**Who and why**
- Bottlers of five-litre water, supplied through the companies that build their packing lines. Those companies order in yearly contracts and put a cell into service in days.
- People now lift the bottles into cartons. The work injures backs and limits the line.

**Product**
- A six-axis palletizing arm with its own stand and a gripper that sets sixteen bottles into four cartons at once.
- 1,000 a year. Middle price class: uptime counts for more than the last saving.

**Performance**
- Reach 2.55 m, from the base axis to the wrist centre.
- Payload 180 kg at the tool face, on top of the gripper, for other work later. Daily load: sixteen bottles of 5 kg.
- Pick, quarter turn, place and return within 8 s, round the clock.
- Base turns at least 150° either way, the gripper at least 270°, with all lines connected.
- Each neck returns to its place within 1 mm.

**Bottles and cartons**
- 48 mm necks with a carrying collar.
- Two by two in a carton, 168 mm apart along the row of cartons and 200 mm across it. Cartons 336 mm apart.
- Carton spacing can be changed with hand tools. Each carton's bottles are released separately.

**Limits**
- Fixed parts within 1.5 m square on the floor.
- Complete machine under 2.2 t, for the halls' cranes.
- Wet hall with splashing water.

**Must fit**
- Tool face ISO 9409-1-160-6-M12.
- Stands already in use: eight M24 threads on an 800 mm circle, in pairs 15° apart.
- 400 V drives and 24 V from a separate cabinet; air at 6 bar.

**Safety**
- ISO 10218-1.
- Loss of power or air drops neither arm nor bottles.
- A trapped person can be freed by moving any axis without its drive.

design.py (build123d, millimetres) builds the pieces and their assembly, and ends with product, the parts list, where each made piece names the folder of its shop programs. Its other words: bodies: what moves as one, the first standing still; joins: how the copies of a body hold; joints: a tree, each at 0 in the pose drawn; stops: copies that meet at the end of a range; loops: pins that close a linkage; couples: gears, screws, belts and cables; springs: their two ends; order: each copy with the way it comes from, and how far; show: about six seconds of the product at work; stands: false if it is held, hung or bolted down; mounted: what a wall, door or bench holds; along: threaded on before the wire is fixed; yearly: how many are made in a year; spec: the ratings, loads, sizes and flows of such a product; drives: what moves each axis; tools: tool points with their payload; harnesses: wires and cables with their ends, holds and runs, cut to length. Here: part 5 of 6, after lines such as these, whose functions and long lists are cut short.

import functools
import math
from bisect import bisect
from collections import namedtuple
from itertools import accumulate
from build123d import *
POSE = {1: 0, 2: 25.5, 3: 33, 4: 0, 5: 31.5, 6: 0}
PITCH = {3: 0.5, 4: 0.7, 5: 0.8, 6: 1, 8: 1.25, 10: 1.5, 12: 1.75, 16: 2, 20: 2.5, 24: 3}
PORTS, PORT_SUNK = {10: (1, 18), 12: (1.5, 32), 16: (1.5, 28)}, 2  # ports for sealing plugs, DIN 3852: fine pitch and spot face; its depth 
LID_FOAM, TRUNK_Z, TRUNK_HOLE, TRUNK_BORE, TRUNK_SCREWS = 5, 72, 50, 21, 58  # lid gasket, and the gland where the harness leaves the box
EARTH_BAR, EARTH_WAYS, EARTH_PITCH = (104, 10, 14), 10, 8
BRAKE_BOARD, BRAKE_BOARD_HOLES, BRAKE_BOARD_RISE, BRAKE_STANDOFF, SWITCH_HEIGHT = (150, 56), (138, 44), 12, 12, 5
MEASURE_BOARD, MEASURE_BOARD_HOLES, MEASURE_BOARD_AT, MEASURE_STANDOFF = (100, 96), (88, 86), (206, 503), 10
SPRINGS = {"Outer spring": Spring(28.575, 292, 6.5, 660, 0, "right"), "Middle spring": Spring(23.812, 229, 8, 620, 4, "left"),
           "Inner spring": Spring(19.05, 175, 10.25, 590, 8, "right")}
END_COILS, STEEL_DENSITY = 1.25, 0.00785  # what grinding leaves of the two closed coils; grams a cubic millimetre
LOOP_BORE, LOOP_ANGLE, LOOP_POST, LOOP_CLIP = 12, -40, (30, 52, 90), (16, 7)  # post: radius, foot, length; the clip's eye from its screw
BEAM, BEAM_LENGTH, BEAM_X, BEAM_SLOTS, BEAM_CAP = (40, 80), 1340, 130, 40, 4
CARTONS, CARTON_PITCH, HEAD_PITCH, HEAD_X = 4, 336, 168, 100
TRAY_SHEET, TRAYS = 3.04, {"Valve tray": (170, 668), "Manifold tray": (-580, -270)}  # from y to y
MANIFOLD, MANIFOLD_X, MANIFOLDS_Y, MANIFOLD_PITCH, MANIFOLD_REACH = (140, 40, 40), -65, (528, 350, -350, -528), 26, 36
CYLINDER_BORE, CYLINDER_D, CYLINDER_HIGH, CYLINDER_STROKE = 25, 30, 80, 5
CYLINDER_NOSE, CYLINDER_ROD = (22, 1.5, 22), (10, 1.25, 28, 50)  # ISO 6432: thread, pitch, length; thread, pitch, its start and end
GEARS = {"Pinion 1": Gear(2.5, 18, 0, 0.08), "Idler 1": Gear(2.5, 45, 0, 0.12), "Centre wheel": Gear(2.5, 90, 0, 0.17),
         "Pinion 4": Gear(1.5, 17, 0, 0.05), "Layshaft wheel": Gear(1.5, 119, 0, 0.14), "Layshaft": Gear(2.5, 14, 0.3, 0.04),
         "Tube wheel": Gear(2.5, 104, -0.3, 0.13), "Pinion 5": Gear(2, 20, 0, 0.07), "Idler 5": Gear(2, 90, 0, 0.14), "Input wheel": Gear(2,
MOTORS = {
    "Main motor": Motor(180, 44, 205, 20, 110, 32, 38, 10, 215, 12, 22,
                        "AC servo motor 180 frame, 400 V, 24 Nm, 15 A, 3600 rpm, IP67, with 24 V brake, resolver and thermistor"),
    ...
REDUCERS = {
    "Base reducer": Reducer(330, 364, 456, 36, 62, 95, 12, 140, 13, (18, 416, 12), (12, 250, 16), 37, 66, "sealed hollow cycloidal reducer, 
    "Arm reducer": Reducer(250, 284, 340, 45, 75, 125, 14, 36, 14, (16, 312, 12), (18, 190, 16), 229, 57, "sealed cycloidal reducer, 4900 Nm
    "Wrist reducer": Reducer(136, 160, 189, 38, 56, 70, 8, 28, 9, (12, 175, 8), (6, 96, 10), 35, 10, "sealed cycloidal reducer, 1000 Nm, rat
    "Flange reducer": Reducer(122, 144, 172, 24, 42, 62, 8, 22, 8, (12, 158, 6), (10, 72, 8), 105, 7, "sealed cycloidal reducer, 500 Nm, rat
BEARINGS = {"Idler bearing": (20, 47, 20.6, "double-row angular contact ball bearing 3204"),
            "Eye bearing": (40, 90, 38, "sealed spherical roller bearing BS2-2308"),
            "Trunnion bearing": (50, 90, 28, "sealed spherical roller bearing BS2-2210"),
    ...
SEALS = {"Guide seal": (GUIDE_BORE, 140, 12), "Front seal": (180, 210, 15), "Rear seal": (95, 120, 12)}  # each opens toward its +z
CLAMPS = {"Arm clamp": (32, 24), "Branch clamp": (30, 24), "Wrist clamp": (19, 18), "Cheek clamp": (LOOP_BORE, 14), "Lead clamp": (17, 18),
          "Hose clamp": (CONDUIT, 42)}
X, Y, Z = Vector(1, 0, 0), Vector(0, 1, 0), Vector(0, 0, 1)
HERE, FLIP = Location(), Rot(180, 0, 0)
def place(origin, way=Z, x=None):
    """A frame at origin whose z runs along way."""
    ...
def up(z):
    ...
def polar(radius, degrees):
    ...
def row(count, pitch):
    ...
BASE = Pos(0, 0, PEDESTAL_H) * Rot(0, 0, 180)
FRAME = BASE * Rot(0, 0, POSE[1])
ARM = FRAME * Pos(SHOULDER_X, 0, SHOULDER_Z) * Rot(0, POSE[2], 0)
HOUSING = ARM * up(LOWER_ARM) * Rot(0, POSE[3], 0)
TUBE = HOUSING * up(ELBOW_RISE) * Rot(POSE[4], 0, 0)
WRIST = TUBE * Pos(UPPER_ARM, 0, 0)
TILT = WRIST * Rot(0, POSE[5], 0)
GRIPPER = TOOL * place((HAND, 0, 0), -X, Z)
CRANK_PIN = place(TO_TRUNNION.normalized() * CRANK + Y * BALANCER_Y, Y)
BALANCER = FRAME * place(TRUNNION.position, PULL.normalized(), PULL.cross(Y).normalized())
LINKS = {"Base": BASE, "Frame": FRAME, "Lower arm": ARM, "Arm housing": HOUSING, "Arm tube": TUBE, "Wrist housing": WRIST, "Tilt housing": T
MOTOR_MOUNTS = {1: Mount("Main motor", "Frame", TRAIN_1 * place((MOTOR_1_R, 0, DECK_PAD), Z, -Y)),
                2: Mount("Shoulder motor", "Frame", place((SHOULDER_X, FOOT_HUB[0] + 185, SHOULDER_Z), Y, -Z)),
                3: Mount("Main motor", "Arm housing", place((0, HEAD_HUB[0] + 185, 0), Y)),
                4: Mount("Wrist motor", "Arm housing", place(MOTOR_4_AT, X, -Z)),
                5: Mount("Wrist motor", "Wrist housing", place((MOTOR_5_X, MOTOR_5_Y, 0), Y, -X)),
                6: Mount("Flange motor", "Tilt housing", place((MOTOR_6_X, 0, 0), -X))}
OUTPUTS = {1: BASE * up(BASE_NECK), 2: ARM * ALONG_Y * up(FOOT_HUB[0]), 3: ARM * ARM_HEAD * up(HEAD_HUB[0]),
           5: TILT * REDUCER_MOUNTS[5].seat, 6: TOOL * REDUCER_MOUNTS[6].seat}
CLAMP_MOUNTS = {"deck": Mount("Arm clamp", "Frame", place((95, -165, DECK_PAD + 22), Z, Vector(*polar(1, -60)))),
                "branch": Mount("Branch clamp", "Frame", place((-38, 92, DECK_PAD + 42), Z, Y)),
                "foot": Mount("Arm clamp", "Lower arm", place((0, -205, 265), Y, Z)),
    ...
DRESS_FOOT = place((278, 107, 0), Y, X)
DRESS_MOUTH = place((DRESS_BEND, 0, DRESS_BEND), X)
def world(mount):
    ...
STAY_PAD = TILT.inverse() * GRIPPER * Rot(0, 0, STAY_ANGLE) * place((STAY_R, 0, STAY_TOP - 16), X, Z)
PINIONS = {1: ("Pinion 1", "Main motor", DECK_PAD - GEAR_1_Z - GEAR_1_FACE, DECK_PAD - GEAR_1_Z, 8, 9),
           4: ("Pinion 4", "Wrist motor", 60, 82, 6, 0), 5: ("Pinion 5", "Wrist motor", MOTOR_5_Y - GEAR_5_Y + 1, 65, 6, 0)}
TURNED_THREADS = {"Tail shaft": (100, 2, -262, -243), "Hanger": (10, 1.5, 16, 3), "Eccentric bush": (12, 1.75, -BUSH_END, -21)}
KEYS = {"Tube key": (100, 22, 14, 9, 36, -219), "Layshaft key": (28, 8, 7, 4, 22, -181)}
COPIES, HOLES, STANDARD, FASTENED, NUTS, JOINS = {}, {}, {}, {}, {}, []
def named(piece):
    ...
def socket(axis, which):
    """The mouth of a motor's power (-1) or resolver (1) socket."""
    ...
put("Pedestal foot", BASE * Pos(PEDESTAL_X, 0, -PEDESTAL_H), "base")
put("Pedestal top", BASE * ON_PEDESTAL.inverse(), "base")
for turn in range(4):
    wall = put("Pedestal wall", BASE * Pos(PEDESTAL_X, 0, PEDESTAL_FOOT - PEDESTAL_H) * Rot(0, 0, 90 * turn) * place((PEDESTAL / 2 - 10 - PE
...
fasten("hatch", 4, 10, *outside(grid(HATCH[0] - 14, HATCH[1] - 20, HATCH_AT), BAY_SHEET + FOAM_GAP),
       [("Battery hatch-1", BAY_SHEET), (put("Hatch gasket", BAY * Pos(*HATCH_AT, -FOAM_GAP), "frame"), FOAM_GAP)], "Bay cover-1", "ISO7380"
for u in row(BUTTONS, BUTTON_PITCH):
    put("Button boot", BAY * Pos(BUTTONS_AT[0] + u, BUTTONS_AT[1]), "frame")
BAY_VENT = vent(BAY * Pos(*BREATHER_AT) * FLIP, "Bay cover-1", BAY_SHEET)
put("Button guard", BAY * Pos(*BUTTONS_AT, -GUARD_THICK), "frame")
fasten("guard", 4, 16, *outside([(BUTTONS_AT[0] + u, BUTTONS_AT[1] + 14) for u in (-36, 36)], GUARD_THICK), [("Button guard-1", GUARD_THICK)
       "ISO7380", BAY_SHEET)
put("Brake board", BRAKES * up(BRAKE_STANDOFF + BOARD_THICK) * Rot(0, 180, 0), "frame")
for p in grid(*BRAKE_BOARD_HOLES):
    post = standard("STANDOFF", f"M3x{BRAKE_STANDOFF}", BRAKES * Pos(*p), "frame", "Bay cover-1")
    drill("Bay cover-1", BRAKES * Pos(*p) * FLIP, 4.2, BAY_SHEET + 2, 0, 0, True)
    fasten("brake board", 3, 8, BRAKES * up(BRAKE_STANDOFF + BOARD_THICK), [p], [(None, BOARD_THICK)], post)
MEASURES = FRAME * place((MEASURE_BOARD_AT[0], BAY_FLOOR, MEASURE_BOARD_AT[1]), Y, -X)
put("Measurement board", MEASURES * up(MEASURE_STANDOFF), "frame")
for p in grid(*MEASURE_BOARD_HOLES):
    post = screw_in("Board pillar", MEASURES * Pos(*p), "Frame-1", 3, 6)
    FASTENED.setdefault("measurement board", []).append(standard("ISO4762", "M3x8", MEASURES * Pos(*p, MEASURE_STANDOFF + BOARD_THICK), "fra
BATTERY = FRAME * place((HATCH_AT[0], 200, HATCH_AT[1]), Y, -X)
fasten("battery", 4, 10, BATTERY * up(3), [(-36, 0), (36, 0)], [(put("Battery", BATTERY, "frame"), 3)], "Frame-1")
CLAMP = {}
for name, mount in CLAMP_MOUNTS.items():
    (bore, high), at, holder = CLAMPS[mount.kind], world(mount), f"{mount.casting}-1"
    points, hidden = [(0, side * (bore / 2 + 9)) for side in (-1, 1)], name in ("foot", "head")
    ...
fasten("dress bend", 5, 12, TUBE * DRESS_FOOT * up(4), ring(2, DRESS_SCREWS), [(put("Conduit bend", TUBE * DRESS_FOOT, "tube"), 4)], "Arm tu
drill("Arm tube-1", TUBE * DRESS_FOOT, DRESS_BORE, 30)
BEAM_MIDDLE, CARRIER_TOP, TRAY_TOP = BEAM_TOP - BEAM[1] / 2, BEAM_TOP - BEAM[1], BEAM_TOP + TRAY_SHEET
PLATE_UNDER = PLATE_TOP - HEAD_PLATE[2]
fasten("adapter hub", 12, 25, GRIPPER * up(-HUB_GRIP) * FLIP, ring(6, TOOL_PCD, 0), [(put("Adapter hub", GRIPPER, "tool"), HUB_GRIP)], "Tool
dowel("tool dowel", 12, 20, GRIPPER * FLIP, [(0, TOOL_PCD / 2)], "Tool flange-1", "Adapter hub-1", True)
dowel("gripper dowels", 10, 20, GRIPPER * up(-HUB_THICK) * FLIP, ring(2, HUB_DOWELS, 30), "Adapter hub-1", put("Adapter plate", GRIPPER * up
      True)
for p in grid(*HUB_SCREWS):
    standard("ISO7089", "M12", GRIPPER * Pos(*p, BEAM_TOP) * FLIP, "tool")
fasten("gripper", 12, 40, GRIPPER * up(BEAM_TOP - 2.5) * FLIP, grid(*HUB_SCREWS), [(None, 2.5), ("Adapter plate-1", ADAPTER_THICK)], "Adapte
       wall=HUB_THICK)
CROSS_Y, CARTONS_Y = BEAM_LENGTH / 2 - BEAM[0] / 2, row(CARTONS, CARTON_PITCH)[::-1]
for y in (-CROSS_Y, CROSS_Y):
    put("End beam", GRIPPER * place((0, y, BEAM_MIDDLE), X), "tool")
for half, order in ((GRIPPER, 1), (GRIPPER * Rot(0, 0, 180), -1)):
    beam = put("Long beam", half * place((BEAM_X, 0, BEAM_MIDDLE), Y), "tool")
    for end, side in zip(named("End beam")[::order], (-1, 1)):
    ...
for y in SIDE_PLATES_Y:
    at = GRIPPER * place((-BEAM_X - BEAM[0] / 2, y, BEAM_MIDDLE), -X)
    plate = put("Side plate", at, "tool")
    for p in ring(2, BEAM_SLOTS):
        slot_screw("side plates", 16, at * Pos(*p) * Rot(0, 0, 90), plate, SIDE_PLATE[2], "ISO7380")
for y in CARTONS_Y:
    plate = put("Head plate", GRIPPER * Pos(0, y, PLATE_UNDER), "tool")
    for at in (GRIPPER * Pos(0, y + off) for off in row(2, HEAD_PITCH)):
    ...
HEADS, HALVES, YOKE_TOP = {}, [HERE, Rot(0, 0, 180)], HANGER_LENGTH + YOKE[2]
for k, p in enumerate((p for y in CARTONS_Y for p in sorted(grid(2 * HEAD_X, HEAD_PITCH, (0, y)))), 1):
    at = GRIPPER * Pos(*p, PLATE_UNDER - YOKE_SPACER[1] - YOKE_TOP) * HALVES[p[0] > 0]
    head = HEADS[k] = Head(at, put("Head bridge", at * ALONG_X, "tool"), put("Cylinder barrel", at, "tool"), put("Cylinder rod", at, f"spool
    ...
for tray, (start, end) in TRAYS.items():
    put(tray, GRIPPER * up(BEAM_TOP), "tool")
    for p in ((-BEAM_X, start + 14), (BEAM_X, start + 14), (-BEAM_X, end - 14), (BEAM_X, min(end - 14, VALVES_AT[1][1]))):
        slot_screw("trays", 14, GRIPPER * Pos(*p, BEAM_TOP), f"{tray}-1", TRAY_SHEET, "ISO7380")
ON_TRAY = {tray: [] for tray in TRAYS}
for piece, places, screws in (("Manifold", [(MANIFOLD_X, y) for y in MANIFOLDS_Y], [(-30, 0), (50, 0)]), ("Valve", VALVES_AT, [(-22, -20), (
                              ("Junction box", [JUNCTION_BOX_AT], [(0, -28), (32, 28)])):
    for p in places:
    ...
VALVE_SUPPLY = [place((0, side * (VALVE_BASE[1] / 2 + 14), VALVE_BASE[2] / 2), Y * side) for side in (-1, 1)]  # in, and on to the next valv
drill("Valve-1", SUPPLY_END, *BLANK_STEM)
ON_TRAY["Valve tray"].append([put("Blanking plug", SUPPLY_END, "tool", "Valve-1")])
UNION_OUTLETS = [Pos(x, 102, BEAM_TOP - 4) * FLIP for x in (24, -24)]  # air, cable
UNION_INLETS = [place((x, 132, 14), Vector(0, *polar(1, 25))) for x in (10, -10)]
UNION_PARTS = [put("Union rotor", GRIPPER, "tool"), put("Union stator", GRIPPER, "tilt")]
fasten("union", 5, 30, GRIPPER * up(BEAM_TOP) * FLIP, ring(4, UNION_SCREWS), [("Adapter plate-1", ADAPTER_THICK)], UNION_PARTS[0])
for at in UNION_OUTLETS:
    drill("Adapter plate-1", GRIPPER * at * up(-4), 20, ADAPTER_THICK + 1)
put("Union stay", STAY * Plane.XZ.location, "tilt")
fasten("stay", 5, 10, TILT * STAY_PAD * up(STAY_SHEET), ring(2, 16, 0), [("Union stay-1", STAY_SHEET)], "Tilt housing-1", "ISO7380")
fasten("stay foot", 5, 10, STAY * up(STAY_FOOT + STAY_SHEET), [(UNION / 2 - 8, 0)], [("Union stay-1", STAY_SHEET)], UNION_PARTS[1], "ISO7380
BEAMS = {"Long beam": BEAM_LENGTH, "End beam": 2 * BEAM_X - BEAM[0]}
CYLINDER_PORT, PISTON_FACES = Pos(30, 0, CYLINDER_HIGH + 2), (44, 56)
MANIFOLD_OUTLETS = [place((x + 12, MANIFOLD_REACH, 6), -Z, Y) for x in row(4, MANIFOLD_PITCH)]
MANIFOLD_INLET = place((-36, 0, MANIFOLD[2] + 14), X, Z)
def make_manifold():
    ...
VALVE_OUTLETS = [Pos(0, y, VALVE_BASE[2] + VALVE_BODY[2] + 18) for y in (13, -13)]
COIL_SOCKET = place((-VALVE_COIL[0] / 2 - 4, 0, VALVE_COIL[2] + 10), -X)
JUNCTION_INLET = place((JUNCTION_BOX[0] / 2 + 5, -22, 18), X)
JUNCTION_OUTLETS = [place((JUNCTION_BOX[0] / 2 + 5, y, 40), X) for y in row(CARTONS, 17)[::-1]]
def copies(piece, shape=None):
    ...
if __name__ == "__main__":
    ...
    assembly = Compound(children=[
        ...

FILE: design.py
        *copies("Manifold", make_manifold()),  # Manifold
        *copies("Washer M24"),  # Washer M24
        *copies("Bolt M24x100"),  # Bolt M24x100
        *copies("Screw M10x35"),  # Screw M10x35
        *copies("Screw M5x16"),  # Screw M5x16
        *copies("O-ring 101x2.5"),  # O-ring 101x2.5
        *copies("O-ring 360x2.5"),  # O-ring 360x2.5
        *copies("Screw M12x45"),  # Screw M12x45
        *copies("Screw M16x60"),  # Screw M16x60
        *copies("Dowel 12x30"),  # Dowel 12x30
        *copies("O-ring 280x2.5"),  # O-ring 280x2.5
        *copies("O-ring 50x2.5"),  # O-ring 50x2.5
        *copies("O-ring 116x2.5"),  # O-ring 116x2.5
        *copies("Screw M12x50"),  # Screw M12x50
        *copies("Screw M16x55"),  # Screw M16x55
        *copies("O-ring 156x2.5"),  # O-ring 156x2.5
        *copies("Screw M8x30"),  # Screw M8x30
        *copies("Screw M10x80"),  # Screw M10x80
        *copies("Dowel 10x24"),  # Dowel 10x24
        *copies("O-ring 140x2.5"),  # O-ring 140x2.5
        *copies("Screw M6x30"),  # Screw M6x30
        *copies("Screw M8x25"),  # Screw M8x25
        *copies("Screw M6x35"),  # Screw M6x35
        *copies("Screw M8x20"),  # Screw M8x20
        *copies("Screw M8x60"),  # Screw M8x60
        *copies("Screw M6x25"),  # Screw M6x25
        *copies("Dowel 6x14"),  # Dowel 6x14
        *copies("O-ring 106x2.5"),  # O-ring 106x2.5
        *copies("Screw M12x40"),  # Screw M12x40
        *copies("Screw M8x55"),  # Screw M8x55
        *copies("Button screw M5x25"),  # Button screw M5x25
        *copies("O-ring 91x2.5"),  # O-ring 91x2.5
        *copies("Screw M10x30"),  # Screw M10x30
        *copies("Screw M6x65"),  # Screw M6x65
        *copies("Screw M6x45"),  # Screw M6x45
        *copies("O-ring 66x2.5"),  # O-ring 66x2.5

        *copies("Button screw M6x12"),  # Button screw M6x12
        *copies("Screw M16x45"),  # Screw M16x45
        *copies("Screw M16x30"),  # Screw M16x30
        *copies("Screw M8x16"),  # Screw M8x16
        *copies("Bolt M24x60"),  # Bolt M24x60
        *copies("Bolt M16x30"),  # Bolt M16x30
        *copies("Screw M6x16"),  # Screw M6x16
        *copies("Screw M6x20"),  # Screw M6x20
        *copies("Button screw M8x16"),  # Button screw M8x16
        *copies("O-ring 11x2.5"),  # O-ring 11x2.5
        *copies("Plug M10x10"),  # Plug M10x10
        *copies("Screw M5x12"),  # Screw M5x12
        *copies("Clinch nut M5"),  # Clinch nut M5
        *copies("Button screw M5x10"),  # Button screw M5x10
        *copies("Earth stud M6x12"),  # Earth stud M6x12
        *copies("Nut M6"),  # Nut M6
        *copies("Screw M4x10"),  # Screw M4x10
        *copies("Clinch nut M4"),  # Clinch nut M4
        *copies("Screw M3x8"),  # Screw M3x8
        *copies("Clinch nut M3"),  # Clinch nut M3
        *copies("Button screw M4x10"),  # Button screw M4x10
        *copies("Button screw M5x12"),  # Button screw M5x12
        *copies("Button screw M4x16"),  # Button screw M4x16
        *copies("Standoff M3x12"),  # Standoff M3x12
        *copies("Screw M6x55"),  # Screw M6x55
        *copies("Screw M6x90"),  # Screw M6x90
        *copies("Screw M12x25"),  # Screw M12x25
        *copies("Dowel 10x20"),  # Dowel 10x20
        *copies("Washer M12"),  # Washer M12
        *copies("Button screw M8x60"),  # Button screw M8x60
        *copies("Screw M8x40"),  # Screw M8x40
        *copies("Screw M8x35"),  # Screw M8x35
        *copies("Button screw M6x16"),  # Button screw M6x16
        *copies("Nut M12"),  # Nut M12
        *copies("Thin nut M12x1.5"),  # Thin nut M12x1.5
        *copies("O-ring 12x2.5"),  # O-ring 12x2.5
        *copies("O-ring 122x2.5"),  # O-ring 122x2.5
        *copies("Bolt M12x45"),  # Bolt M12x45
        *copies("Dowel 6x55"),  # Dowel 6x55
        *copies("Screw M5x30"),  # Screw M5x30
        *copies("Button screw M5x14"),  # Button screw M5x14
        *copies("Button screw M8x14"),  # Button screw M8x14
        *copies("Screw M6x70"),  # Screw M6x70
    ])

# ---------------------------------------------------------------- order of assembly


def xyz(vector):
    return [round(v, 6) for v in vector]


def spot(at, *point):
    return xyz((at * Pos(*point or (0, 0, 0))).position)


def way(at, *direction):
    return xyz((at * Pos(*direction or (0, 0, 1))).position - at.position)


def bring(names, travel, at=None, direction=(0, 0, 1)):
    """Brings copies along the z of a frame, their own if none is given; a negative travel brings them from behind."""
    names = [names] if isinstance(names, str) else list(names)
    return {"put": names, "from": way(at or COPIES[names[0]].at, *(math.copysign(1, travel) * v for v in direction)), "travel": abs(travel)}


def lead(name, at, *moves):
    return {"put": [name], "path": [way(at, *move) for move in moves]}


def tighten(*joints):
    return [bring(FASTENED[joint], max(int(COPIES[name].piece.rpartition("x")[2]) for name in FASTENED[joint]) + 5) for joint in joints]


def aside(name, first, *steps):
    return {"group": name, "steps": [{"put": [first] if isinstance(first, str) else first}, *steps]}


def fit_motor(axis):
    at = world(MOTOR_MOUNTS[axis])
    gear = [bring(f"Pinion {axis}-1", -60), *tighten(f"pinion {axis}")] if axis in PINIONS else []
    cover = [bring(MOTOR_COVERS[axis], 30), *tighten(f"motor cover {axis}")] if axis in MOTOR_COVERS else []
    return [aside(f"motor {axis}", MOTOR[axis].parts, bring(O_RINGS[axis], -60), *gear, *cover), bring(f"@motor {axis}", 400, at), *tighten(f"motor {axis}")]


def fit_reducer(axis, travel, *steps):
    seal = [bring(OUTPUT_RINGS[axis], -10)] if axis in OUTPUT_RINGS else []
    return [aside(f"reducer {axis}", REDUCER[axis].parts, bring(CASE_RINGS[axis], -travel), *seal, *steps), bring(f"@reducer {axis}", travel, OUTPUTS[axis]),
            *tighten(f"case {axis}")]


def fit_idler(axis, *moves):
    gear, rings, clip, spacer, pin = IDLERS[axis]
    return [bring(spacer, 150), aside(f"idler {axis}", gear, bring(rings, 40), bring(clip, 20)), lead(f"@idler {axis}", COPIES[pin].at, *moves),
            bring(pin, 150), *tighten(f"idler {axis}")]


def fit_bush(k, travel):
    return [aside(f"bush {k + 1}", LAY_BUSHES[k], bring(BUSH_RINGS[k], -35)), bring(f"@bush {k + 1}", travel, COPIES[LAY_BUSHES[k]].at)]


def fit_clamp(name, *moves):
    return [lead(CLAMP[name], COPIES[CLAMP[name]].at, *moves or [(0, 0, 100)]), *tighten(f"{name} clamp")]


def fit_buffers(body):
    return [step for name in named("Buffer") if COPIES[name].body == body for step in (bring(name, 20), *tighten(name))]


def fit_trunnion(k):
    pin, rings, spacer, cap = TRUNNION_PARTS[k - 1]
    return [aside(f"trunnion {k}", pin, bring(rings, -50), bring(spacer, -20)), bring(f"@trunnion {k}", 70, COPIES[pin].at), *tighten(f"trunnion {k}"),
            bring(cap, 20)]


def fit_tray(tray):
    return [aside(tray.lower(), f"{tray}-1", *[bring(unit, 30) for unit in ON_TRAY[tray]], *tighten(tray)), bring(f"@{tray.lower()}", 50, GRIPPER)]


def fit_head(k):
    head = HEADS[k]
    jaws = [step for jaw, pin in zip(head.jaws, head.pins) for step in (aside(jaw.lower(), jaw, bring(pin, 60)), bring(f"@{jaw.lower()}", 60, COPIES[jaw].at))]
    cheeks = [step for cheek in head.cheeks for step in (bring(cheek, 10), *tighten(cheek))]
    return [aside(f"head {k}", head.bridge, bring([head.barrel, head.rod], 60), bring(head.spool, -30), *jaws, *cheeks, bring(head.hangers, -20),
                  bring(head.yoke, 10), *tighten(head.yoke)),
            bring(head.spacer, -20), bring(f"@head {k}", -100, head.at), bring(FASTENED["heads"][k - 1], 50)]


def clinch(sheet):
    return [bring(nut, 10) for nut in NUTS[sheet]]


def each(piece, travel, body=None):
    return [bring(name, travel) for name in named(piece) if body in (None, COPIES[name].body)]


ORDER = [
    {"put": ["Pedestal foot-1"]}, *[bring(wall, 450, BASE) for wall in named("Pedestal wall")], bring("Pedestal top-1", 100),
    aside("turret", "Frame-1", *fit_idler(1, (0, 0, 3.5), (-100, 0, 0), (0, 0, 200)),
          *fit_reducer(1, -200, bring("Centre wheel-1", 40), *tighten("centre wheel", "dowels 1"), bring("Guide seal-1", -30)), bring("Stop pin-1", -80),
          *tighten("stop pin"), aside("base", "Base-1", bring(DRAIN_RING, 10), bring("Taper plug-1", 20)), bring("@base", -200, BASE), *tighten("output 1"),
          bring("Bottom plate-1", -20), *tighten("bottom plate")),
    bring(named("Guide sleeve"), 20), bring("@turret", 200, BASE), *each("Washer M24", 30), *each("Bolt M24x100", 105), *each("Lifting eye", 40),
    bring("Pad plate-1", 20), *tighten("pad plate"),
    aside("cable guide", "Cable guide-1", bring(GUIDE_RING, -240)), bring("@cable guide", 700, FRAME), *tighten("cable guide"), *fit_clamp("deck"),
    *fit_clamp("branch"), *each("Oil plug", 30, "frame"), bring("Drain coupling-1", 30),
    *fit_reducer(2, -500, *tighten("dowels 2")), *fit_buffers("frame"), *fit_motor(1), *fit_motor(2),
    aside("lower arm", "Lower arm-1", *fit_clamp("foot", (-265, 0, 0), (0, 0, -200)), *fit_clamp("head", (40, 0, 0), (0, 0, -40), (225, 0, 0), (0, 0, -200))),
    bring("@lower arm", -400, OUTPUTS[2]), *tighten("output 2"),
    aside("balancer", "Balancer housing-1", *each("Plug M10x10", 15, "balancer"),
          aside("rod guide", "Rod guide-1", bring("Guide bush-1", -60), bring("Guide bush-2", 60), bring("Rod wiper-1", 20)),
          bring("@rod guide", 300, BALANCER), *tighten("rod guide"),
          *[bring(f"{spring}-1", -600) for spring in SPRINGS],
          aside("piston", "Piston rod-1", bring("Piston-1", -50), *tighten("piston"), bring("Rod stud-1", 60)), bring("@piston", -700, BALANCER),
          aside("eye", "Rod eye-1", bring(EYE_BEARING, 60)), bring("@eye", 60, BALANCER),
          bring("Rear plate-1", 50), *tighten("rear ears", "rear plate"), bring("Balancer cap-1", 30), *tighten("balancer cap")),
    {"put": ["@balancer"], "path": [way(BALANCER, 0, 0, -60), way(BASE, -200, 0, 700)]}, *fit_trunnion(1), *fit_trunnion(2),
    lead("Crank sleeve-1", ARM * CRANK_PIN, (0, 0, 51), (-60, -180, 0)), bring("Crank pin-1", -150),
    lead("Crank washer-1", CRANK_END, (0, 0, 35), (-60, -180, 0)), lead(FASTENED["crank pin"][0], CRANK_END, (0, 0, 35), (-60, -180, 0)),
    aside("upper arm", "Arm housing-1", *fit_reducer(3, -200, *tighten("dowels 3")), bring(FRONT_BEARING, 80), bring("Front seal-1", 40),
          aside("tube", "Arm tube-1", bring("Tail shaft-1", -30), *tighten("tail shaft", "wrist dowel")),
          bring("@tube", 600, CASE),
          bring(REAR_BEARING, 200), bring("Wheel spacer-1", -150), *[bring(key, 20, direction=(1, 0, 0)) for key in named("Tube key")],
          *fit_bush(0, 150),
          aside("layshaft", "Layshaft-1", bring("Layshaft key-1", 20, direction=(1, 0, 0)), bring("Layshaft wheel-1", 70), bring(LAY_BEARINGS[0], -30)),
          bring("@layshaft", -200, CASE), bring("Tube wheel-1", -120), bring("Locknut-1", 60), bring(LAY_BEARINGS[1], -30), bring("Shim ring-1", -20),
          bring(FASTENED["dowels 4"], 30), aside("gear cover", "Gear cover-1", *fit_bush(1, 60)), bring("@gear cover", -80, CASE),
          *tighten("gear cover"), bring("Rear seal-1", -30), *[bring(name, 25) for name in BUSH_LOCKS],
          *each("Oil plug", 30, "housing"), *fit_buffers("housing"), *fit_motor(3), *fit_motor(4), *fit_clamp("elbow"), *fit_clamp("case"),
          *fit_clamp("side")),
    bring("@upper arm", 300, OUTPUTS[3]), *tighten("output 3"),
    aside("wrist", "Wrist housing-1", *each("Wrist buffer", 20), *each("Plug M10x10", 15, "tube"),
          aside("tilt", "Tilt housing-1", *fit_reducer(6, -150), *fit_motor(6), bring("Motor cap gasket-1", 60), bring("Motor cap-1", 60),
                *tighten("motor cap"), bring(SUPPORT_BEARING, 30),
                bring("Tool flange-1", -30), *tighten("output 6", "tool dowel"), *each("Wrist oil plug", 20, "tilt"),
                bring("Union stay-1", 20, TILT * STAY_PAD), *tighten("stay")),
          bring("@tilt", 300, WRIST, (1, 0, 0)), aside("sleeve", "Support sleeve-1", bring(SLEEVE_RING, -40)), bring("@sleeve", 80, LEFT),
          *tighten("support sleeve"), bring("Loop post-1", 100), bring("Loop clip-1", 20), *tighten("loop clip"), *fit_clamp("cheek"),
          lead("Wrist gland-1", WRIST, (70, 0, 0), (0, 180, 0)), bring(WRIST_VENT, 20), *fit_reducer(5, 150, *tighten("dowels 5")), *tighten("output 5"),
          *fit_motor(5), *fit_idler(5, (0, 0, 60)), bring("Input wheel-1", 40), bring("Wheel washer-1", 20), *tighten("input wheel"),
          bring("Right cover-1", 60), *tighten("right cover"), *each("Wrist oil plug", 20, "tube")),
    bring("@wrist", 100, SPINDLE), *[lead(screw, COPIES[screw].at, (0, 0, 45), (*p, 0)) for screw, p in zip(FASTENED["wrist"], WRIST_SCREWS)],
    bring("Conduit bend-1", 30), *tighten("dress bend"), *fit_clamp("hose"),
    bring("Bay gland-1", -25), bring(named("Board pillar"), 150), lead("Measurement board-1", MEASURES, (0, 0, 150)), *tighten("measurement board"),
    bring("Battery-1", 60), *tighten("battery"),
    *[step for k, joint in ((1, "foot cover"), (2, "head cover")) for step in (bring(f"Arm cover-{k}", 30), *tighten(joint), bring(f"Grommet-{k}", 30))],
    aside("box", "Box wall-1", *clinch("Box wall-1"), aside("box back", "Box back-1", *clinch("Box back-1")), bring("@box back", 30, BOX_BACK),
          bring("Box floor-1", -30), *[step for tab in named("Lid tab") for step in (aside(tab.lower(), tab, *clinch(tab)), bring(f"@{tab.lower()}", 30, BASE))],
          *[{"put": names, "path": [way(TRUNK, 0, 0, 40), way(BASE, 0, 0, 200)]} for names in (["Trunk gland-1"], FASTENED["trunk gland"])]),
    bring("@box", 100, BOX_FRONT), *tighten("box"), bring("Plate gasket-1", 20),
    aside("connector plate", "Connector plate-1", *clinch("Connector plate-1"), bring(EARTH_STUD, -20),
          bring(["Power socket-1", "Signal socket-1", "Air inlet-1"], 50), *[bring(name, 20) for name in BOX_VENT],
          bring("Earth bar-1", 30), *tighten("power socket", "signal socket", "air inlet", "earth bar")),
    bring("@connector plate", 60, BOX_PLATE), *tighten("connector plate"), bring(EARTH_NUT, 20), *tighten("earth"),
    aside("bay cover", "Bay cover-1", *clinch("Bay cover-1"), bring(named(f"Standoff M3x{BRAKE_STANDOFF}"), -20), bring(named("Button boot"), -10),
          bring("Brake board-1", -30), *tighten("brake board"), bring("Hatch gasket-1", -20),
          bring(["Button guard-1", "Battery hatch-1"], -20), *tighten("guard", "hatch"), *[bring(name, 20) for name in BAY_VENT]),
    bring("Bay gasket-1", -20), bring("@bay cover", -60, BAY), *tighten("bay cover"),
    bring("Left cover gasket-1", 60), bring("Left cover-1", 60), *tighten("left cover"),
    aside("lid", "Box lid-1", bring("Lid gasket-1", -30)), bring("@lid", 50, BASE), *tighten("lid"),
    bring("Adapter hub-1", -30), *tighten("adapter hub", "gripper dowels"),
    aside("gripper", "Long beam-1", bring(named("End beam"), -50, GRIPPER, (1, 0, 0)), *tighten("ends of Long beam-1"),
          bring("Long beam-2", -50, GRIPPER, (1, 0, 0)), bring(named("Slot nut"), BEAM_LENGTH, GRIPPER, (0, 1, 0)),
          *tighten("ends of Long beam-2"), *each("Beam cap", 15),
          bring(named("Side plate"), 20), *tighten("side plates"), bring(named("Cross bar"), -50), *tighten("cross bars"),
          aside("adapter", "Adapter plate-1", bring(UNION_PARTS, 40), *tighten("union")), bring("@adapter", 50, GRIPPER), *tighten("adapter"),
          *[step for tray in TRAYS for step in fit_tray(tray)], *tighten("trays"), bring(named("Head plate"), -50), *tighten("head plates"),
          *[step for k in HEADS for step in fit_head(k)]),
    bring("@gripper", -100, GRIPPER), *each("Washer M12", 20, "tool"), *tighten("gripper", "stay foot")]

# ---------------------------------------------------------------- wiring

# The controller's cabinet holds the six drives, the brake outputs, and the two contactors that its stop buttons open.
# Power socket: U, V and W of each motor at 400 V, axes 1 to 4 on the 40 A poles and 5 and 6 on the 16 A poles. The drives give MOTOR_AMPS for the rated
#   torques, and for 3 s 35, 40, 38, 26, 14 and 10 A for the peaks. On the 10 A poles: each brake (24 V, 0.75 A), and the brake board's 24 V, enable and monitor.
#   The lines from its buttons join the brake cores in crimp splices. The socket's leading PE terminal feeds the earth bar, and this each motor, plate and base.
# Motor plugs: the standard servo inserts, 1 U, PE (position 2, leading), 3 W, 4 V, and the brake on the small contacts A and B; the braid lies on the shell.
# Axis 1: the jackets end above the cable guide. Below it the fine-stranded cores lie loose, and twist, in a sleeve with a copper lining that carries the screens on.
# Axis 4: thin torsion cables lie on the axis for 965 mm.
# Signal socket: 24 V, 0.4 A and RS-485 for the measurement board, from which one screened cable of four twisted pairs goes to each motor: excitation, sine,
#   cosine and thermistor. The board earths the screens on the frame, and joins the six thermistors in one loop, which trips the controller.
#   Four 24 V outputs of the controller, 0.125 A each, go through the arm, the dress hose, the rotary union and the junction box to the valves' coils.
# Battery: 3.6 V for the measurement board's turn counters.
# Air inlet: 6 bar through the arm, the dress hose and the rotary union to the two twin valves on the gripper. Each half feeds the manifold of one carton's
#   four heads. Air opens the jaws; without current the valve vents them, and the cylinders' springs hold the bottles.
# Dress hose: it lies along tube and wrist and ends on the rotary union's outer ring, so that it has only axis 5 to follow.

BRAKE_NETS = ["BRAKE24V", "GND", *(f"BRAKE{axis}" for axis in POSE), "ENABLE", "MONITOR"]
SERIAL_NETS, BATTERY_NETS = ["+24V", "GND", "A", "B", "PTC0", "PTC6"], ["BATTERY", "GND"]
VALVE_NETS, COIL_AMPS = [*(f"OPEN{k + 1}" for k in range(CARTONS)), "GND"], 0.125
MOTOR_AMPS, BRAKE_AMPS = {1: 14, 2: 16, 3: 15, 4: 12.5, 5: 5.5, 6: 4}, 0.75
Servo = namedtuple("Servo", "phase brake across")  # sections of the cores, and the jacket
SERVO_CABLES = {**dict.fromkeys((1, 2, 3), Servo(4, 1, 11.4)), 4: Servo(2.5, 1, 10), **dict.fromkeys((5, 6), Servo(0.75, 0.5, 6.4))}
SERVO_PINS = ["1", "PE", "3", "4", "A", "B"]
COLOURS = ["white", "brown", "green", "yellow", "grey", "pink", "blue", "red", "black", "violet"]


def resolver_nets(axis):
    return [*(f"{pair}{axis}{end}" for pair in ("EXC", "SIN", "COS") for end in ("", "_RETURN")), f"PTC{axis - 1}", f"PTC{axis}"]


def plug(copy, by, at, **more):
    return {"on": copy, "by": by, "at": spot(at), "out": way(at), "row": way(at, 1, 0, 0), **more}


def clamped(name):
    at = world(CLAMP_MOUNTS[name])
    return {"by": CLAMP[name], "at": spot(at, 0, 0, CLAMPS[CLAMP_MOUNTS[name].kind][1]), "along": way(at, 1, 0, 0)}


def sealed(gland, at):
    return {"by": gland, "at": spot(at), "along": way(at)}


def breakout(at, point, along):
    return {"at": spot(at, *point), "along": way(at, *Vector(along).normalized())}


def run(start, length, finish, at=None, *points, **more):
    return {"via": [start, length, *(spot(at, *p) for p in points), finish], **more}


def motor_ends(axis):
    plugs, angled = ("M17 7" if axis == 6 else "M23 8", "M12 12"), {4: {"exit": way(HOUSING, 1, 0, 0)}, 5: {"exit": way(WRIST, 0, -1, 0)}}.get(axis, {})
    return {f"{name}{axis}": plug(MOTOR[axis].parts[0], by, socket(axis, which), keyed="axis label", **angled)
            for name, by, which in zip(("motor", "resolver"), plugs, (-1, 1))}


def screen(first, second):
    return ["SCREEN", str(first), str(second), "screen", 0]


Core = namedtuple("Core", "net start colour mm2 amps")


def motor_cores(axis):
    """In the order of the plug's contacts."""
    (phase, brake, _), amps = SERVO_CABLES[axis], MOTOR_AMPS[axis]
    u, v, w = (Core(f"{line}{axis}", f"power.{3 * axis - 2 + k}", colour, phase, amps) for k, (line, colour) in enumerate(zip("UVW", ("black", "brown", "grey"))))
    return [u, Core("PE", f"bar.{axis + 1}", "green-yellow", phase, 0), w, v,
            Core(f"BRAKE{axis}", f"splices.{axis}", "white", brake, BRAKE_AMPS), Core("GND", f"power.{24 + axis}", "blue", brake, BRAKE_AMPS)]


BUTTON_STARTS = ["power.31", "power.32", *(f"splices.{axis}" for axis in POSE), "power.33", "power.34"]
CORES = {**{f"motor{axis}": motor_cores(axis) for axis in POSE},
         "buttons": [Core(*core, 0.5, BRAKE_AMPS) for core in zip(BRAKE_NETS, BUTTON_STARTS, COLOURS)]}
LOOSE_CORES = sum(CORES.values(), [])


def loose(core, end):
    return [core.net, core.start, end, f"{core.mm2} mm2 PTFE flex 600 V {core.colour}", core.amps]

def jacketed(end, pins):
    return [[core.net, str(LOOSE_CORES.index(core) + 1), str(pin), f"{core.colour} {core.mm2} mm2", core.amps] for pin, core in zip(pins, CORES[end])]


def motor_cables(axis):
    (phase, brake, across), jacket, slot = SERVO_CABLES[axis], "orange" if axis < 3 else "black", (axis - 1) % 3
    return [{"kind": f"4x{phase} + 2x{brake} PTFE screened robot cable, 600 V, {jacket}", "d": across, "from": "top", "to": f"motor{axis}",
             "cores": [*jacketed(f"motor{axis}", SERVO_PINS), screen("lining", "shell")]},
            {"kind": f"8x0.14 screened twisted-pair robot cable, {jacket}", "from": "lower" if axis < 4 else "upper", "to": f"resolver{axis}",
             "cores": [*([net, str(8 * slot + pin), str(pin), colour, 0.05] for pin, (net, colour) in enumerate(zip(resolver_nets(axis), COLOURS), 1)),
                       screen(25 + slot, 9)]}]


SERIAL_CORES = [[net, str(pin), str(pin), colour, 0.4] for pin, (net, colour) in enumerate(zip(SERIAL_NETS, COLOURS), 1)]


def valve_cable(start, first, finish):
    cores = [[net, str(first + k), str(k + 1), colour, COIL_AMPS * (CARTONS if net == "GND" else 1)] for k, (net, colour) in enumerate(zip(VALVE_NETS, COLOURS))]
    return {"kind": "5x0.25 PTFE robot cable", "d": 3.9, "from": start, "to": finish, "cores": cores}


def on_gripper(name, start, finish, length, points, cable):
    """A tube or lead between two units of the gripper; each end is a copy, its kind of plug and its port."""
    ends = {end: plug(copy, by, COPIES[copy].at * at, keyed="label") for end, (copy, by, at) in zip("ab", (start, finish))}
    return {"name": name, "after": FASTENED["heads"][-1], "ends": ends, "runs": [run("a", length, "b", GRIPPER, *points)], "cables": [cable]}


def air_tube(name, size, colour, start, finish, length, *points):
    hose = {"kind": f"PU hose {size}x{ {6: 4, 8: 5.7}[size]}, {colour}", "d": size, "from": "a", "to": "b"}
    return on_gripper(name, *((copy, "fitting", at) for copy, at in (start, finish)), length, points, hose)


def coil_lead(k, length, *points):
    cores = [[VALVE_NETS[k - 1], "1", "1", "brown", COIL_AMPS], ["GND", "3", "3", "blue", COIL_AMPS]]
    return on_gripper(f"Coil lead {k}", ("Junction box-1", "M8 3", JUNCTION_OUTLETS[k - 1]), (f"Valve coil-{k}", "M8 3", COIL_SOCKET), length, points,
                      {"kind": "2x0.25 cable, black", "from": "a", "to": "b", "cores": cores})


WRIST_LOOP = [(x, 136 + 1.2 * k, z) for k in range(11) for x, z in [polar(70 - 2 * k, 100 - 45 * k)]]
ARM_HARNESS = {
    "name": "Arm", "after": FASTENED["earth"][0],
    "ends": {"power": plug("Connector plate-1", "heavy-duty 36", POWER_IN * up(-24) * FLIP, drawn="Power socket-1", amps=40, mm2=10, fitted_in_place=True),
             "signal": plug("Connector plate-1", "M23 12", SIGNAL_IN * up(-22) * FLIP, drawn="Signal socket-1", fitted_in_place=True),
             "air": plug("Air inlet-1", "fitting", AIR_IN * up(-22) * FLIP),
             "bar": plug("Earth bar-1", "ferrule", BAR * up(EARTH_BAR[2]), pitch=EARTH_PITCH),
             "splices": {"by": "splice", **breakout(BASE, (-485, 0, TRUNK_Z), X)}, "top": {"by": "strip", "body": "frame", **breakout(FRAME, (0, 0, 400), Z)},
             "earth": plug("Connector plate-1", "ring M6", EARTH * place((0, 0, 0), -X, Z)),
             "bond": plug("Box wall-1", "ring M6", BASE_EARTH * place((0, 0, 0), X, Z)),
             **{name: plug("Union stator-1", by, GRIPPER * at, after=FASTENED["stay foot"][0], fitted_in_place=True)
                for name, by, at in zip(("outlet", "valves"), ("fitting", "M8 5"), UNION_INLETS)},
             **{name: {"board": "Measurement board-1", "ref": ref, "keyed": "label"} for name, ref in (("lower", "J1"), ("upper", "J2"), ("serial", "J3"))},
             "buttons": {"board": "Brake board-1", "ref": "J1"},
             **{name: end for axis in POSE for name, end in motor_ends(axis).items()}},
    "holds": {**{name: clamped(name) for name in CLAMP},
              "bend": sealed("Conduit bend-1", TUBE * DRESS_FOOT * DRESS_MOUTH * up(15)),
              "cuff": {"body": "tilt", **breakout(GRIPPER * UNION_INLETS[0], (-10, 0, 85), -Z)},
              "base": sealed("Trunk gland-1", TRUNK * up(12) * FLIP), "bay": sealed("Bay gland-1", INLET * up(6)),
              "wrist": sealed("Wrist gland-1", WRIST_INLET * up(6)), "loop": sealed("Loop clip-1", CLIP * place((LOOP_CLIP[0], 0, LOOP_CLIP[1]), Y))},
    "runs": [run("power", 92, "splices", cover="ties"), run("splices", 96, "base", cover="ties"), run("bar", 140, "splices", cover="ties"),
             run("earth", 195, "splices"), run("bond", 225, "splices"), run("signal", 240, "base"), run("air", 250, "base"),
             run("base", 900, "top", BASE, (-250, 50, 66), (-110, 130, 66), (10, 80, 90), (0, 10, 190), cover="sleeve"),
             run("top", 180, "branch", FRAME, (-10, 15, 475)), run("top", 260, "deck", FRAME, (12, -22, 470), (50, -88, 496), cover="ties"),
             run("branch", 125, "bay", FRAME, (-20, 142, 505)), run("bay", 135, "lower"), run("bay", 135, "upper"),
             run("bay", 250, "serial", FRAME, (140, 175, 503), (220, 180, 503)), run("bay", 185, "buttons", FRAME, (95, 148, 512), (145, 155, 505)),
             run("branch", 340, "motor1", FRAME, (-25, 210, 515), (15, 290, 560), (-20, 315, 612)),
             run("bay", 320, "resolver1", FRAME, (-10, 200, 520), (-10, 285, 590), (-65, 315, 619)),
             run("branch", 575, "motor2", FRAME, (-25, 195, 525), (30, 262, 548), (120, 295, 548), (270, 350, 545)),
             run("bay", 520, "resolver2", FRAME, (-10, 200, 525), (30, 258, 550), (120, 290, 556), (255, 350, 560)),
             run("deck", 1060, "foot", FRAME, (180, -315, 500), (280, -450, 590), (320, -470, 720), (320, -380, 778), (320, -290, 780), (358, -192, 860),
                 cover="sleeve"),
             run("foot", 585, "head", ARM, (0, -225, 540), cover="sleeve"),
             run("head", 1100, "elbow", HOUSING, (50, -345, -78), (0, -440, 0), (25, -495, 60), (100, -470, 165), (170, -360, 255), (200, -200, 325),
                 cover="sleeve"),
             run("elbow", 275, "side", HOUSING, (210, 105, 310), cover="sleeve"),
             run("side", 248, "motor3", HOUSING, (222, 125, 60)), run("side", 275, "resolver3", HOUSING, (222, 125, 30)),
             run("elbow", 430, "motor4", HOUSING, (190, 110, 315), (200, 170, 220), (185, 180, 130)),
             run("elbow", 445, "resolver4", HOUSING, (190, 110, 315), (200, 190, 225), (180, 220, 140)),
             run("elbow", 795, "case", HOUSING, (195, 110, 320), (180, 170, 170), (120, 160, 40), (-40, 145, 25), cover="sleeve"),
             run("case", 1275, "wrist", TUBE, (-300, 100, -138), (-350, 55, -75), (-300, 8, -12), (-200, 0, 0), (200, 0, 0), cover="sleeve"),
             run("case", 1100, "bend", TUBE, (-310, 104, -148), (-368, 55, -78), (-312, -4, -2), (-200, 14, 12), (180, 16, 12), (270, 55, 0), (278, 107, 0),
                 (290, 137, 0)),
             run("bend", 238, "hose", cover="conduit 17"),
             run("hose", 758, "cuff", TUBE, (810, 198, 0), (1000, 225, 0), (1150, 260, -10), (1230, 260, -45), cover="conduit 17"),
             run("cuff", 86, "outlet"), run("cuff", 58, "valves"),
             run("wrist", 100, "motor5"), run("wrist", 120, "resolver5"),
             run("wrist", 405, "cheek", WRIST, (-425, 20, 25), (-420, 80, 25), (-385, 124, 18), (-310, 134, 10)),
             run("cheek", 680, "loop", WRIST, *WRIST_LOOP),
             run("loop", 118, "motor6", WRIST, (-30, 145, -35)), run("loop", 138, "resolver6", WRIST, (-28, 145, -35), (-32, 142, -4), (-14, 132, 20))],
    "wires": [*(loose(core, f"top.{pin}") for pin, core in enumerate(LOOSE_CORES, 1)),
              *(loose(Core(f"BRAKE{axis}", f"power.{18 + axis}", "white", 1, BRAKE_AMPS), f"splices.{axis}") for axis in POSE),
              *(["PE", f"bar.{pin}", end, "6 mm2 flex green-yellow"] for pin, end in ((1, "power.PE"), (9, "bond.1"), (10, "earth.1"))),
              ["SCREEN", "bar.8", "top.lining", "2.5 mm2 PTFE flex black"]],
    "cables": [*(cable for axis in POSE for cable in motor_cables(axis)),
               {"kind": "10x0.5 PTFE robot cable", "from": "top", "to": "buttons", "cores": jacketed("buttons", range(1, 11))},
               {"kind": "2x0.25 PTFE screened twisted-pair robot cable", "d": 3.5, "from": "signal", "to": "serial", "cores": [*SERIAL_CORES[2:4], screen(7, 7)]},
               {"kind": "4x0.25 PTFE robot cable", "d": 3.6, "from": "signal", "to": "serial", "cores": SERIAL_CORES[:2] + SERIAL_CORES[4:]},
               valve_cable("signal", 8, "valves"),
               {"kind": "PU hose 8x5.7, black", "d": 8, "from": "air", "to": "outlet"}]}
BATTERY_LEAD = {
    "name": "Battery lead", "after": FASTENED["battery"][0],
    "ends": {"pack": plug("Battery-1", "JST XH 2", BATTERY * place((-29, 9, 20), -X, Z)), "board": {"board": "Measurement board-1", "ref": "J4"}},
    "runs": [run("pack", 170, "board", FRAME, (238, 216, 440), (244, 200, 472))],
    "wires": [[net, f"pack.{pin}", f"board.{pin}", f"AWG24 {colour}", 0.01] for pin, (net, colour) in enumerate(zip(BATTERY_NETS, ("red", "black")), 1)]}
GRIPPER_LEADS = [
    on_gripper("Valve lead", ("Union rotor-1", "M8 5", UNION_OUTLETS[1]), ("Junction box-1", "M8 5", JUNCTION_INLET), 250,
               [(-10, 135, -105), (35, 195, -75), (35, 222, -35)], valve_cable("a", 1, "b")),
    coil_lead(1, 455, (18, 310, 6), (20, 480, 10), (30, 630, 18)), coil_lead(2, 440, (24, 300, 6), (26, 440, 10), (36, 505, 20)),
    coil_lead(3, 355, (20, 290, 12), (-10, 400, 16), (-15, 510, 20)), coil_lead(4, 345, (25, 270, 14), (-12, 340, 20), (-12, 380, 20))]
SUPPLY_TUBES = [
    air_tube("Supply tube", 8, "black", ("Union rotor-1", UNION_OUTLETS[0]), ("Valve-2", VALVE_SUPPLY[0]), 380, (35, 150, -98), (55, 250, -50), (62, 330, -24)),
    air_tube("Link tube", 8, "black", ("Valve-2", VALVE_SUPPLY[1]), ("Valve-1", VALVE_SUPPLY[1]), 295, (52, 600, -28), (48, 675, -28), (85, 710, -28)),
    air_tube("Carton tube 1", 8, "white", ("Valve-1", VALVE_OUTLETS[0]), ("Manifold-1", MANIFOLD_INLET), 305, (70, 595, 92), (-20, 545, 50)),
    air_tube("Carton tube 2", 8, "white", ("Valve-1", VALVE_OUTLETS[1]), ("Manifold-2", MANIFOLD_INLET), 400, (75, 560, 78), (-10, 480, 30), (-30, 385, 16)),
    air_tube("Carton tube 3", 8, "white", ("Valve-2", VALVE_OUTLETS[0]), ("Manifold-3", MANIFOLD_INLET), 1180, (100, 460, 72), (115, 400, 10), (85, 290, -35),
             (70, 150, -105), (60, -150, -105), (75, -290, -65), (55, -345, 0)),
    air_tube("Carton tube 4", 8, "white", ("Valve-2", VALVE_OUTLETS[1]), ("Manifold-4", MANIFOLD_INLET), 1315, (92, 430, 66), (100, 375, 8), (75, 280, -35),
             (85, 150, -105), (85, -150, -105), (85, -440, -70), (55, -522, 0))]
HEAD_TUBE_LENGTHS = (350, 495, 420, 330)  # by carton
HEAD_TUBES = [air_tube(f"Head tube {k}", 6, "blue", (f"Manifold-{carton + 1}", MANIFOLD_OUTLETS[n]), (HEADS[k].barrel, CYLINDER_PORT),
                       HEAD_TUBE_LENGTHS[carton], (x, CARTONS_Y[carton], CARRIER_TOP), (x, CARTONS_Y[carton] + (12 if n % 2 else -12), PLATE_UNDER - 5))
              for k in HEADS for carton, n in [divmod(k - 1, 4)] for x in [row(4, MANIFOLD_PITCH)[n]]]
HARNESSES = [ARM_HARNESS, BATTERY_LEAD, *GRIPPER_LEADS, *SUPPLY_TUBES, *HEAD_TUBES]

# ---------------------------------------------------------------- the product

ORANGE, GREY = "#f2702c paint", "#6d7172 paint"
IRON, ALLOY, GEAR_STEEL, SHAFT_STEEL, MILD = "ductile iron", "aluminium A356", "case-hardening steel 16MnCr5", "alloy steel 42CrMo4", "mild steel S235"
MADE = [(IRON, ORANGE, [*LINKS, "Balancer housing"]), ("cast steel", ORANGE, ["Rod eye"]),
        (ALLOY, ORANGE, ["Gear cover", "Left cover", "Right cover", "Motor cap", "Main motor cover", "Wrist motor cover"]),
        (GEAR_STEEL, "steel", list(GEARS)), (SHAFT_STEEL, "steel", ["Idler pin", "Tail shaft"]),
        (SHAFT_STEEL, "blackened steel", ["Crank pin", "Crank sleeve", "Tool flange", "Trunnion pin", "Eccentric bush"]),
        ("steel C45", "blackened steel", ["Stop pin", "Idler spacer", "Wheel spacer", "Support sleeve", "Cable guide", "Piston"]),
        ("steel C45", ORANGE, ["Rod guide"]), ("hardened shaft steel", "chrome", ["Piston rod"]),
        ("steel C45", "blackened steel", ["Trunnion spacer", "Guide sleeve"]),
        (MILD, ORANGE, ["Rear plate", "Arm cover", "Bay cover", "Battery hatch", "Bottom plate"]),
        (MILD, GREY, ["Pedestal top", "Pedestal wall", "Pedestal foot"]), (MILD, "blackened steel", ["Pad plate"]),
        ("stainless steel 304", "stainless steel", ["Box wall", "Box lid", "Connector plate", "Box back", "Box floor", "Lid tab", "Union stay", "Head cheek"]),
        ("stainless steel 303", "stainless steel", ["Hanger", "Jaw spool"]), ("acetal (POM)", "#33373d plastic", ["Button guard"]),
        ("FR4", "green plastic", ["Brake board", "Measurement board"]),
        ("rubber NBR", "black rubber", ["Left cover gasket", "Motor cap gasket"]),
        ("foam", "black rubber", ["Bay gasket", "Hatch gasket", "Plate gasket", "Lid gasket"]),
        ("aluminium 6061-T6", ORANGE, ["Balancer cap"]),
        ("aluminium 6061-T6", "aluminium", ["Adapter hub", "Adapter plate", "Cross bar", "Head plate", "Side plate", *TRAYS, "Head yoke", "Yoke spacer"]),
        ("aluminium 6063-T6", "aluminium", [*BEAMS, "Head bridge", "Jaw"])]
MATERIAL = {piece: material for material, _, pieces in MADE for piece in pieces}


def thread(male, d, start, end, pitch=None):
    return {"male": male, "d": d, "pitch": pitch or PITCH[d], "from": [0, 0, start], "to": [0, 0, end]}


def tapped(piece):
    return [{"male": False, "d": h.thread, "pitch": h.pitch or PITCH[h.thread], "from": spot(h.at), "to": spot(h.at, 0, 0, -h.thread_depth)}
            for h in HOLES.get(piece, []) if h.thread]


PIECES = {piece: {"folder": piece.lower().replace(" ", "_"), "material": material, "finish": finish} for material, finish, pieces in MADE for piece in pieces}

for piece, (d, pitch, start, end) in TURNED_THREADS.items():
    PIECES[piece]["threads"] = [thread(True, d, start, end, pitch)]
PIECES["Head bridge"]["threads"] = tapped("Head bridge")
PIECES |= {piece: {"bought": sold} for piece, sold in STANDARD.items()}
for joint in ("feet", "case 1", "motor 1", "motor 4", "motor cover 1", "gear cover", "rear ears", "rear plate", "balancer cap", "case 6", "bay cover", "hatch",
              "foot cover"):
    PIECES[COPIES[FASTENED[joint][0]].piece]["finish"] = ORANGE  # sprayed with the finished arm
for piece in ("Clinch nut M3", "Clinch nut M4", "Clinch nut M5", COPIES[EARTH_STUD].piece):
    PIECES[piece] |= {"material": "hardened stainless steel 420", "finish": "stainless steel"}  # the kind that is made to clinch into stainless sheet


def buy(piece, sold, finish, material, grams=None, *threads):
    PIECES[piece] = {"bought": sold, "finish": finish, "material": material, "threads": [*tapped(piece), *threads]} | ({"grams": round(grams)} if grams else {})


# Shares of each unit's mass; parts without one weigh as drawn
for kind, motor in MOTORS.items():
    for part, finish, material, share in (("housing", ORANGE, "aluminium", 0.22), ("stator", "copper", "steel", 0), ("rotor", "steel", "steel", 0),
                                          ("bearing", "steel", "steel", 0), ("brake", "blackened steel", "steel", 0.11), ("resolver", "brass", "steel", 0.01)):
        buy(f"{kind} {part}", motor.sold, finish, material, 1000 * motor.kg * share)
for kind, reducer in REDUCERS.items():
    for part, finish, share in (("case", ORANGE, 0.27), ("carrier", "blackened steel", 0.36), ("main bearing", "steel", 0), ("disc", "steel", 0.1),
                                ("crank", "steel", 0),
                                ("input gear", "steel", 0)):
        buy(f"{kind} {part}", reducer.sold, finish, "steel", 1000 * reducer.kg * share)
for kind, (*_, sold) in BEARINGS.items():
    for side in ("inner", "outer"):
        buy(f"{kind} {side}", sold, "steel", "bearing steel 100Cr6")
for kind, (wire, outer, coils, free, _, hand) in SPRINGS.items():
    bar = math.pi * wire ** 2 / 4 * math.pi * (outer - wire) * (coils + END_COILS)
    buy(kind, f"compression spring EN 13906-1, wire {wire}, outer {outer}, free length {free}, {coils} active coils, {hand} hand, 51CrV4, hot-coiled, "
              "closed and ground, shot-peened and preset", "blackened steel", "spring steel", bar * STEEL_DENSITY)
for kind, size in SEALS.items():
    buy(kind, "radial shaft seal {} x {} x {}".format(*size), "black rubber", "rubber FKM")
for kind, (_, wide, high, _, long, _) in KEYS.items():
    buy(kind, f"parallel key DIN 6885 B {wide} x {high} x {long}", "steel", "steel C45")
for piece in dict.fromkeys(COPIES[name].piece for name in CLAMP.values()):
    buy(piece, f"split cable clamp DIN 3015, {piece.lower()}", ORANGE if piece == "Wrist clamp" else "dark grey plastic", "PA6")
buy("Locknut", "locknut KM 20, M100 x 2, self-locking", "steel", "steel C45", None, thread(False, 100, 0, 18, 2))
for size in ("12x34", "12x24", "10x28", "10x24", "6x18"):
    buy(f"Diamond pin {size}", f"diamond locating pin {size}, shank p6, hardened", "steel", "steel")
buy("Circlip", "circlip for bores DIN 472, 47 x 1.75", "blackened steel", "spring steel")
PIECES["Circlip"]["flexible"] = True
buy("Shim ring", "shim ring DIN 988, 42 x 52 x 0.5", "steel", "steel")
buy("Wheel washer", "washer 8.4 x 28 x 2", "zinc steel", "steel")
buy("Lifting eye", "eye bolt M16, forged", "zinc steel", "steel", None, thread(True, 16, 0, -27))
buy("Buffer", "polyurethane block buffer 60 x 40 x 20 on a steel sole", "#d8641f plastic", "TPU", 100)
buy("Guide bush", "self-lubricating bronze bush with graphite plugs, 2-3/8 x 2-3/4 x 2 in", "bronze", "phosphor bronze")
buy("Rod wiper", "metal-cased rod wiper 2-3/8 x 2-3/4 x 1/4 in", "black rubber", "rubber NBR")
buy("Rod stud", "stud bolt M24 x 70, class 10.9, thread rolled after hardening", "blackened steel", SHAFT_STEEL, None, thread(True, 24, 0, -70))
buy("End cap", "rubber-covered end cap VK 95 x 10", ORANGE, "rubber NBR")
buy("Crank washer", "extra large washer 17.5 x 56 x 5", "zinc steel", "steel")
buy("Button boot", "push-in sealing boot for a push button, with plunger, 8 mm hole", "black rubber", "silicone")
buy("Wrist buffer", "polyurethane block buffer 42 x 32 x 10 with M6 stud", "#c9a060 plastic", "TPU", 18, thread(True, 6, 0, -6))
buy("Drain coupling", "oil drain coupling M16 x 1.5 with bonded seal and dust cap", "#27407c plastic", "steel", 120, thread(True, 16, 0, -12, PORTS[16][0]))
buy("Breather", "membrane venting plug M12 x 1.5 with O-ring, IP67", "#33373d plastic", "PA6", None, thread(True, 12, 0, -10, PORTS[12][0]))
buy("Oil plug", "oil plug M16 x 1.5 with bonded seal", ORANGE, "steel", None, thread(True, 16, 0, -12, PORTS[16][0]))
buy("Wrist oil plug", "oil plug M10 x 1 with bonded seal", ORANGE, "steel", None, thread(True, 10, 0, -8, PORTS[10][0]))
buy("Taper plug", "taper plug DIN 906, M16 x 1.5, coated with thread sealant", ORANGE, "steel", None, thread(True, 16, 0, -10, PORTS[16][0]))
buy("Grommet", "grommet for a 120 mm hole", "black rubber", "rubber NBR")
buy("Bay gland", "split push-in sealing gland for eight cables, 56 mm hole, IP65", "black rubber", "rubber NBR")
buy("Trunk gland", "split flange gland with gasket and a gel block that seals round single cores, IP65", "dark grey plastic", "PA6")
buy("Power socket", "heavy-duty bulkhead socket, size 24B, with gasket, modular frame with leading PE: 4 x 3 poles 40 A 690 V, 6 poles 16 A 500 V, 17 poles 10 A",
    "grey paint", "aluminium", 380)
buy("Signal socket", "M23 flange socket, 12 poles", "zinc steel", "brass", 70)
buy("Air inlet", "flanged push-in bulkhead fitting, 8 mm", "brass", "brass", 60)
buy("Earth bar", "brass earth bar, 10 screw terminals to 10 mm2", "brass", "brass")
buy("Wrist gland", "split push-in sealing gland with strain relief for four cables, 56 mm hole, IP67", "black rubber", "rubber NBR")
buy("Loop post", "hexagon pillar M6 x 90, male and female", "zinc steel", "steel", None, thread(True, 6, 0, -8))
buy("Loop clip", "rubber-lined cable clip DIN 3016, 12 mm", "zinc steel", "steel")
buy("Conduit bend", "flanged 90 degree bend for NW 17 conduit, with gasket and sealing insert, IP67", "black plastic", "PA6")
buy("Slot nut", "T-slot nut M8 for an 8 mm slot, heavy", "zinc steel", "steel")
buy("Board pillar", "hexagon pillar M3 x 10, male and female", "brass", "brass", None, thread(True, 3, 0, -6), thread(False, 3, MEASURE_STANDOFF, 2))
buy("Battery", "lithium primary battery pack 3.6 V 8.5 Ah, with fuse and leads", "blue plastic", "ABS", 70)
buy("Beam cap", "push-in end cap for a 40 x 80 profile", "black plastic", "PA6")
CYLINDER = f"air cylinder ISO 6432, {CYLINDER_BORE} bore, {CYLINDER_STROKE} stroke, single-acting with return spring, 10 bar, with a 6 mm push-in elbow"
buy("Cylinder barrel", CYLINDER, "stainless steel", "stainless steel 304", 150, thread(True, CYLINDER_NOSE[0], 0, -CYLINDER_NOSE[2], CYLINDER_NOSE[1]))
buy("Cylinder rod", CYLINDER, "stainless steel", "stainless steel 304", 70, thread(True, CYLINDER_ROD[0], -CYLINDER_ROD[2], -CYLINDER_ROD[3], CYLINDER_ROD[1]))
buy("Manifold", "air manifold block, one 8 mm and four 6 mm push-in elbows, 10 bar", "aluminium", "aluminium", 480)
TWIN_VALVE = "2 x 3/2 solenoid valve G1/4, normally closed, 10 bar, two 24 V 3 W coils with M8 sockets, on a sub-base with silencers and 8 mm push-in fittings"
buy("Valve", TWIN_VALVE, "aluminium", "aluminium", 340)
buy("Valve coil", TWIN_VALVE, "black plastic", "PA6", 70)
buy("Blanking plug", "blanking plug for an 8 mm push-in fitting, 10 bar", "black plastic", "PA6")
buy("Junction box", "junction box 90 x 80 x 64, IP65, wired from one 5-pole to four 3-pole M8 sockets, 24 V 2 A", "white plastic", "PC", 220)
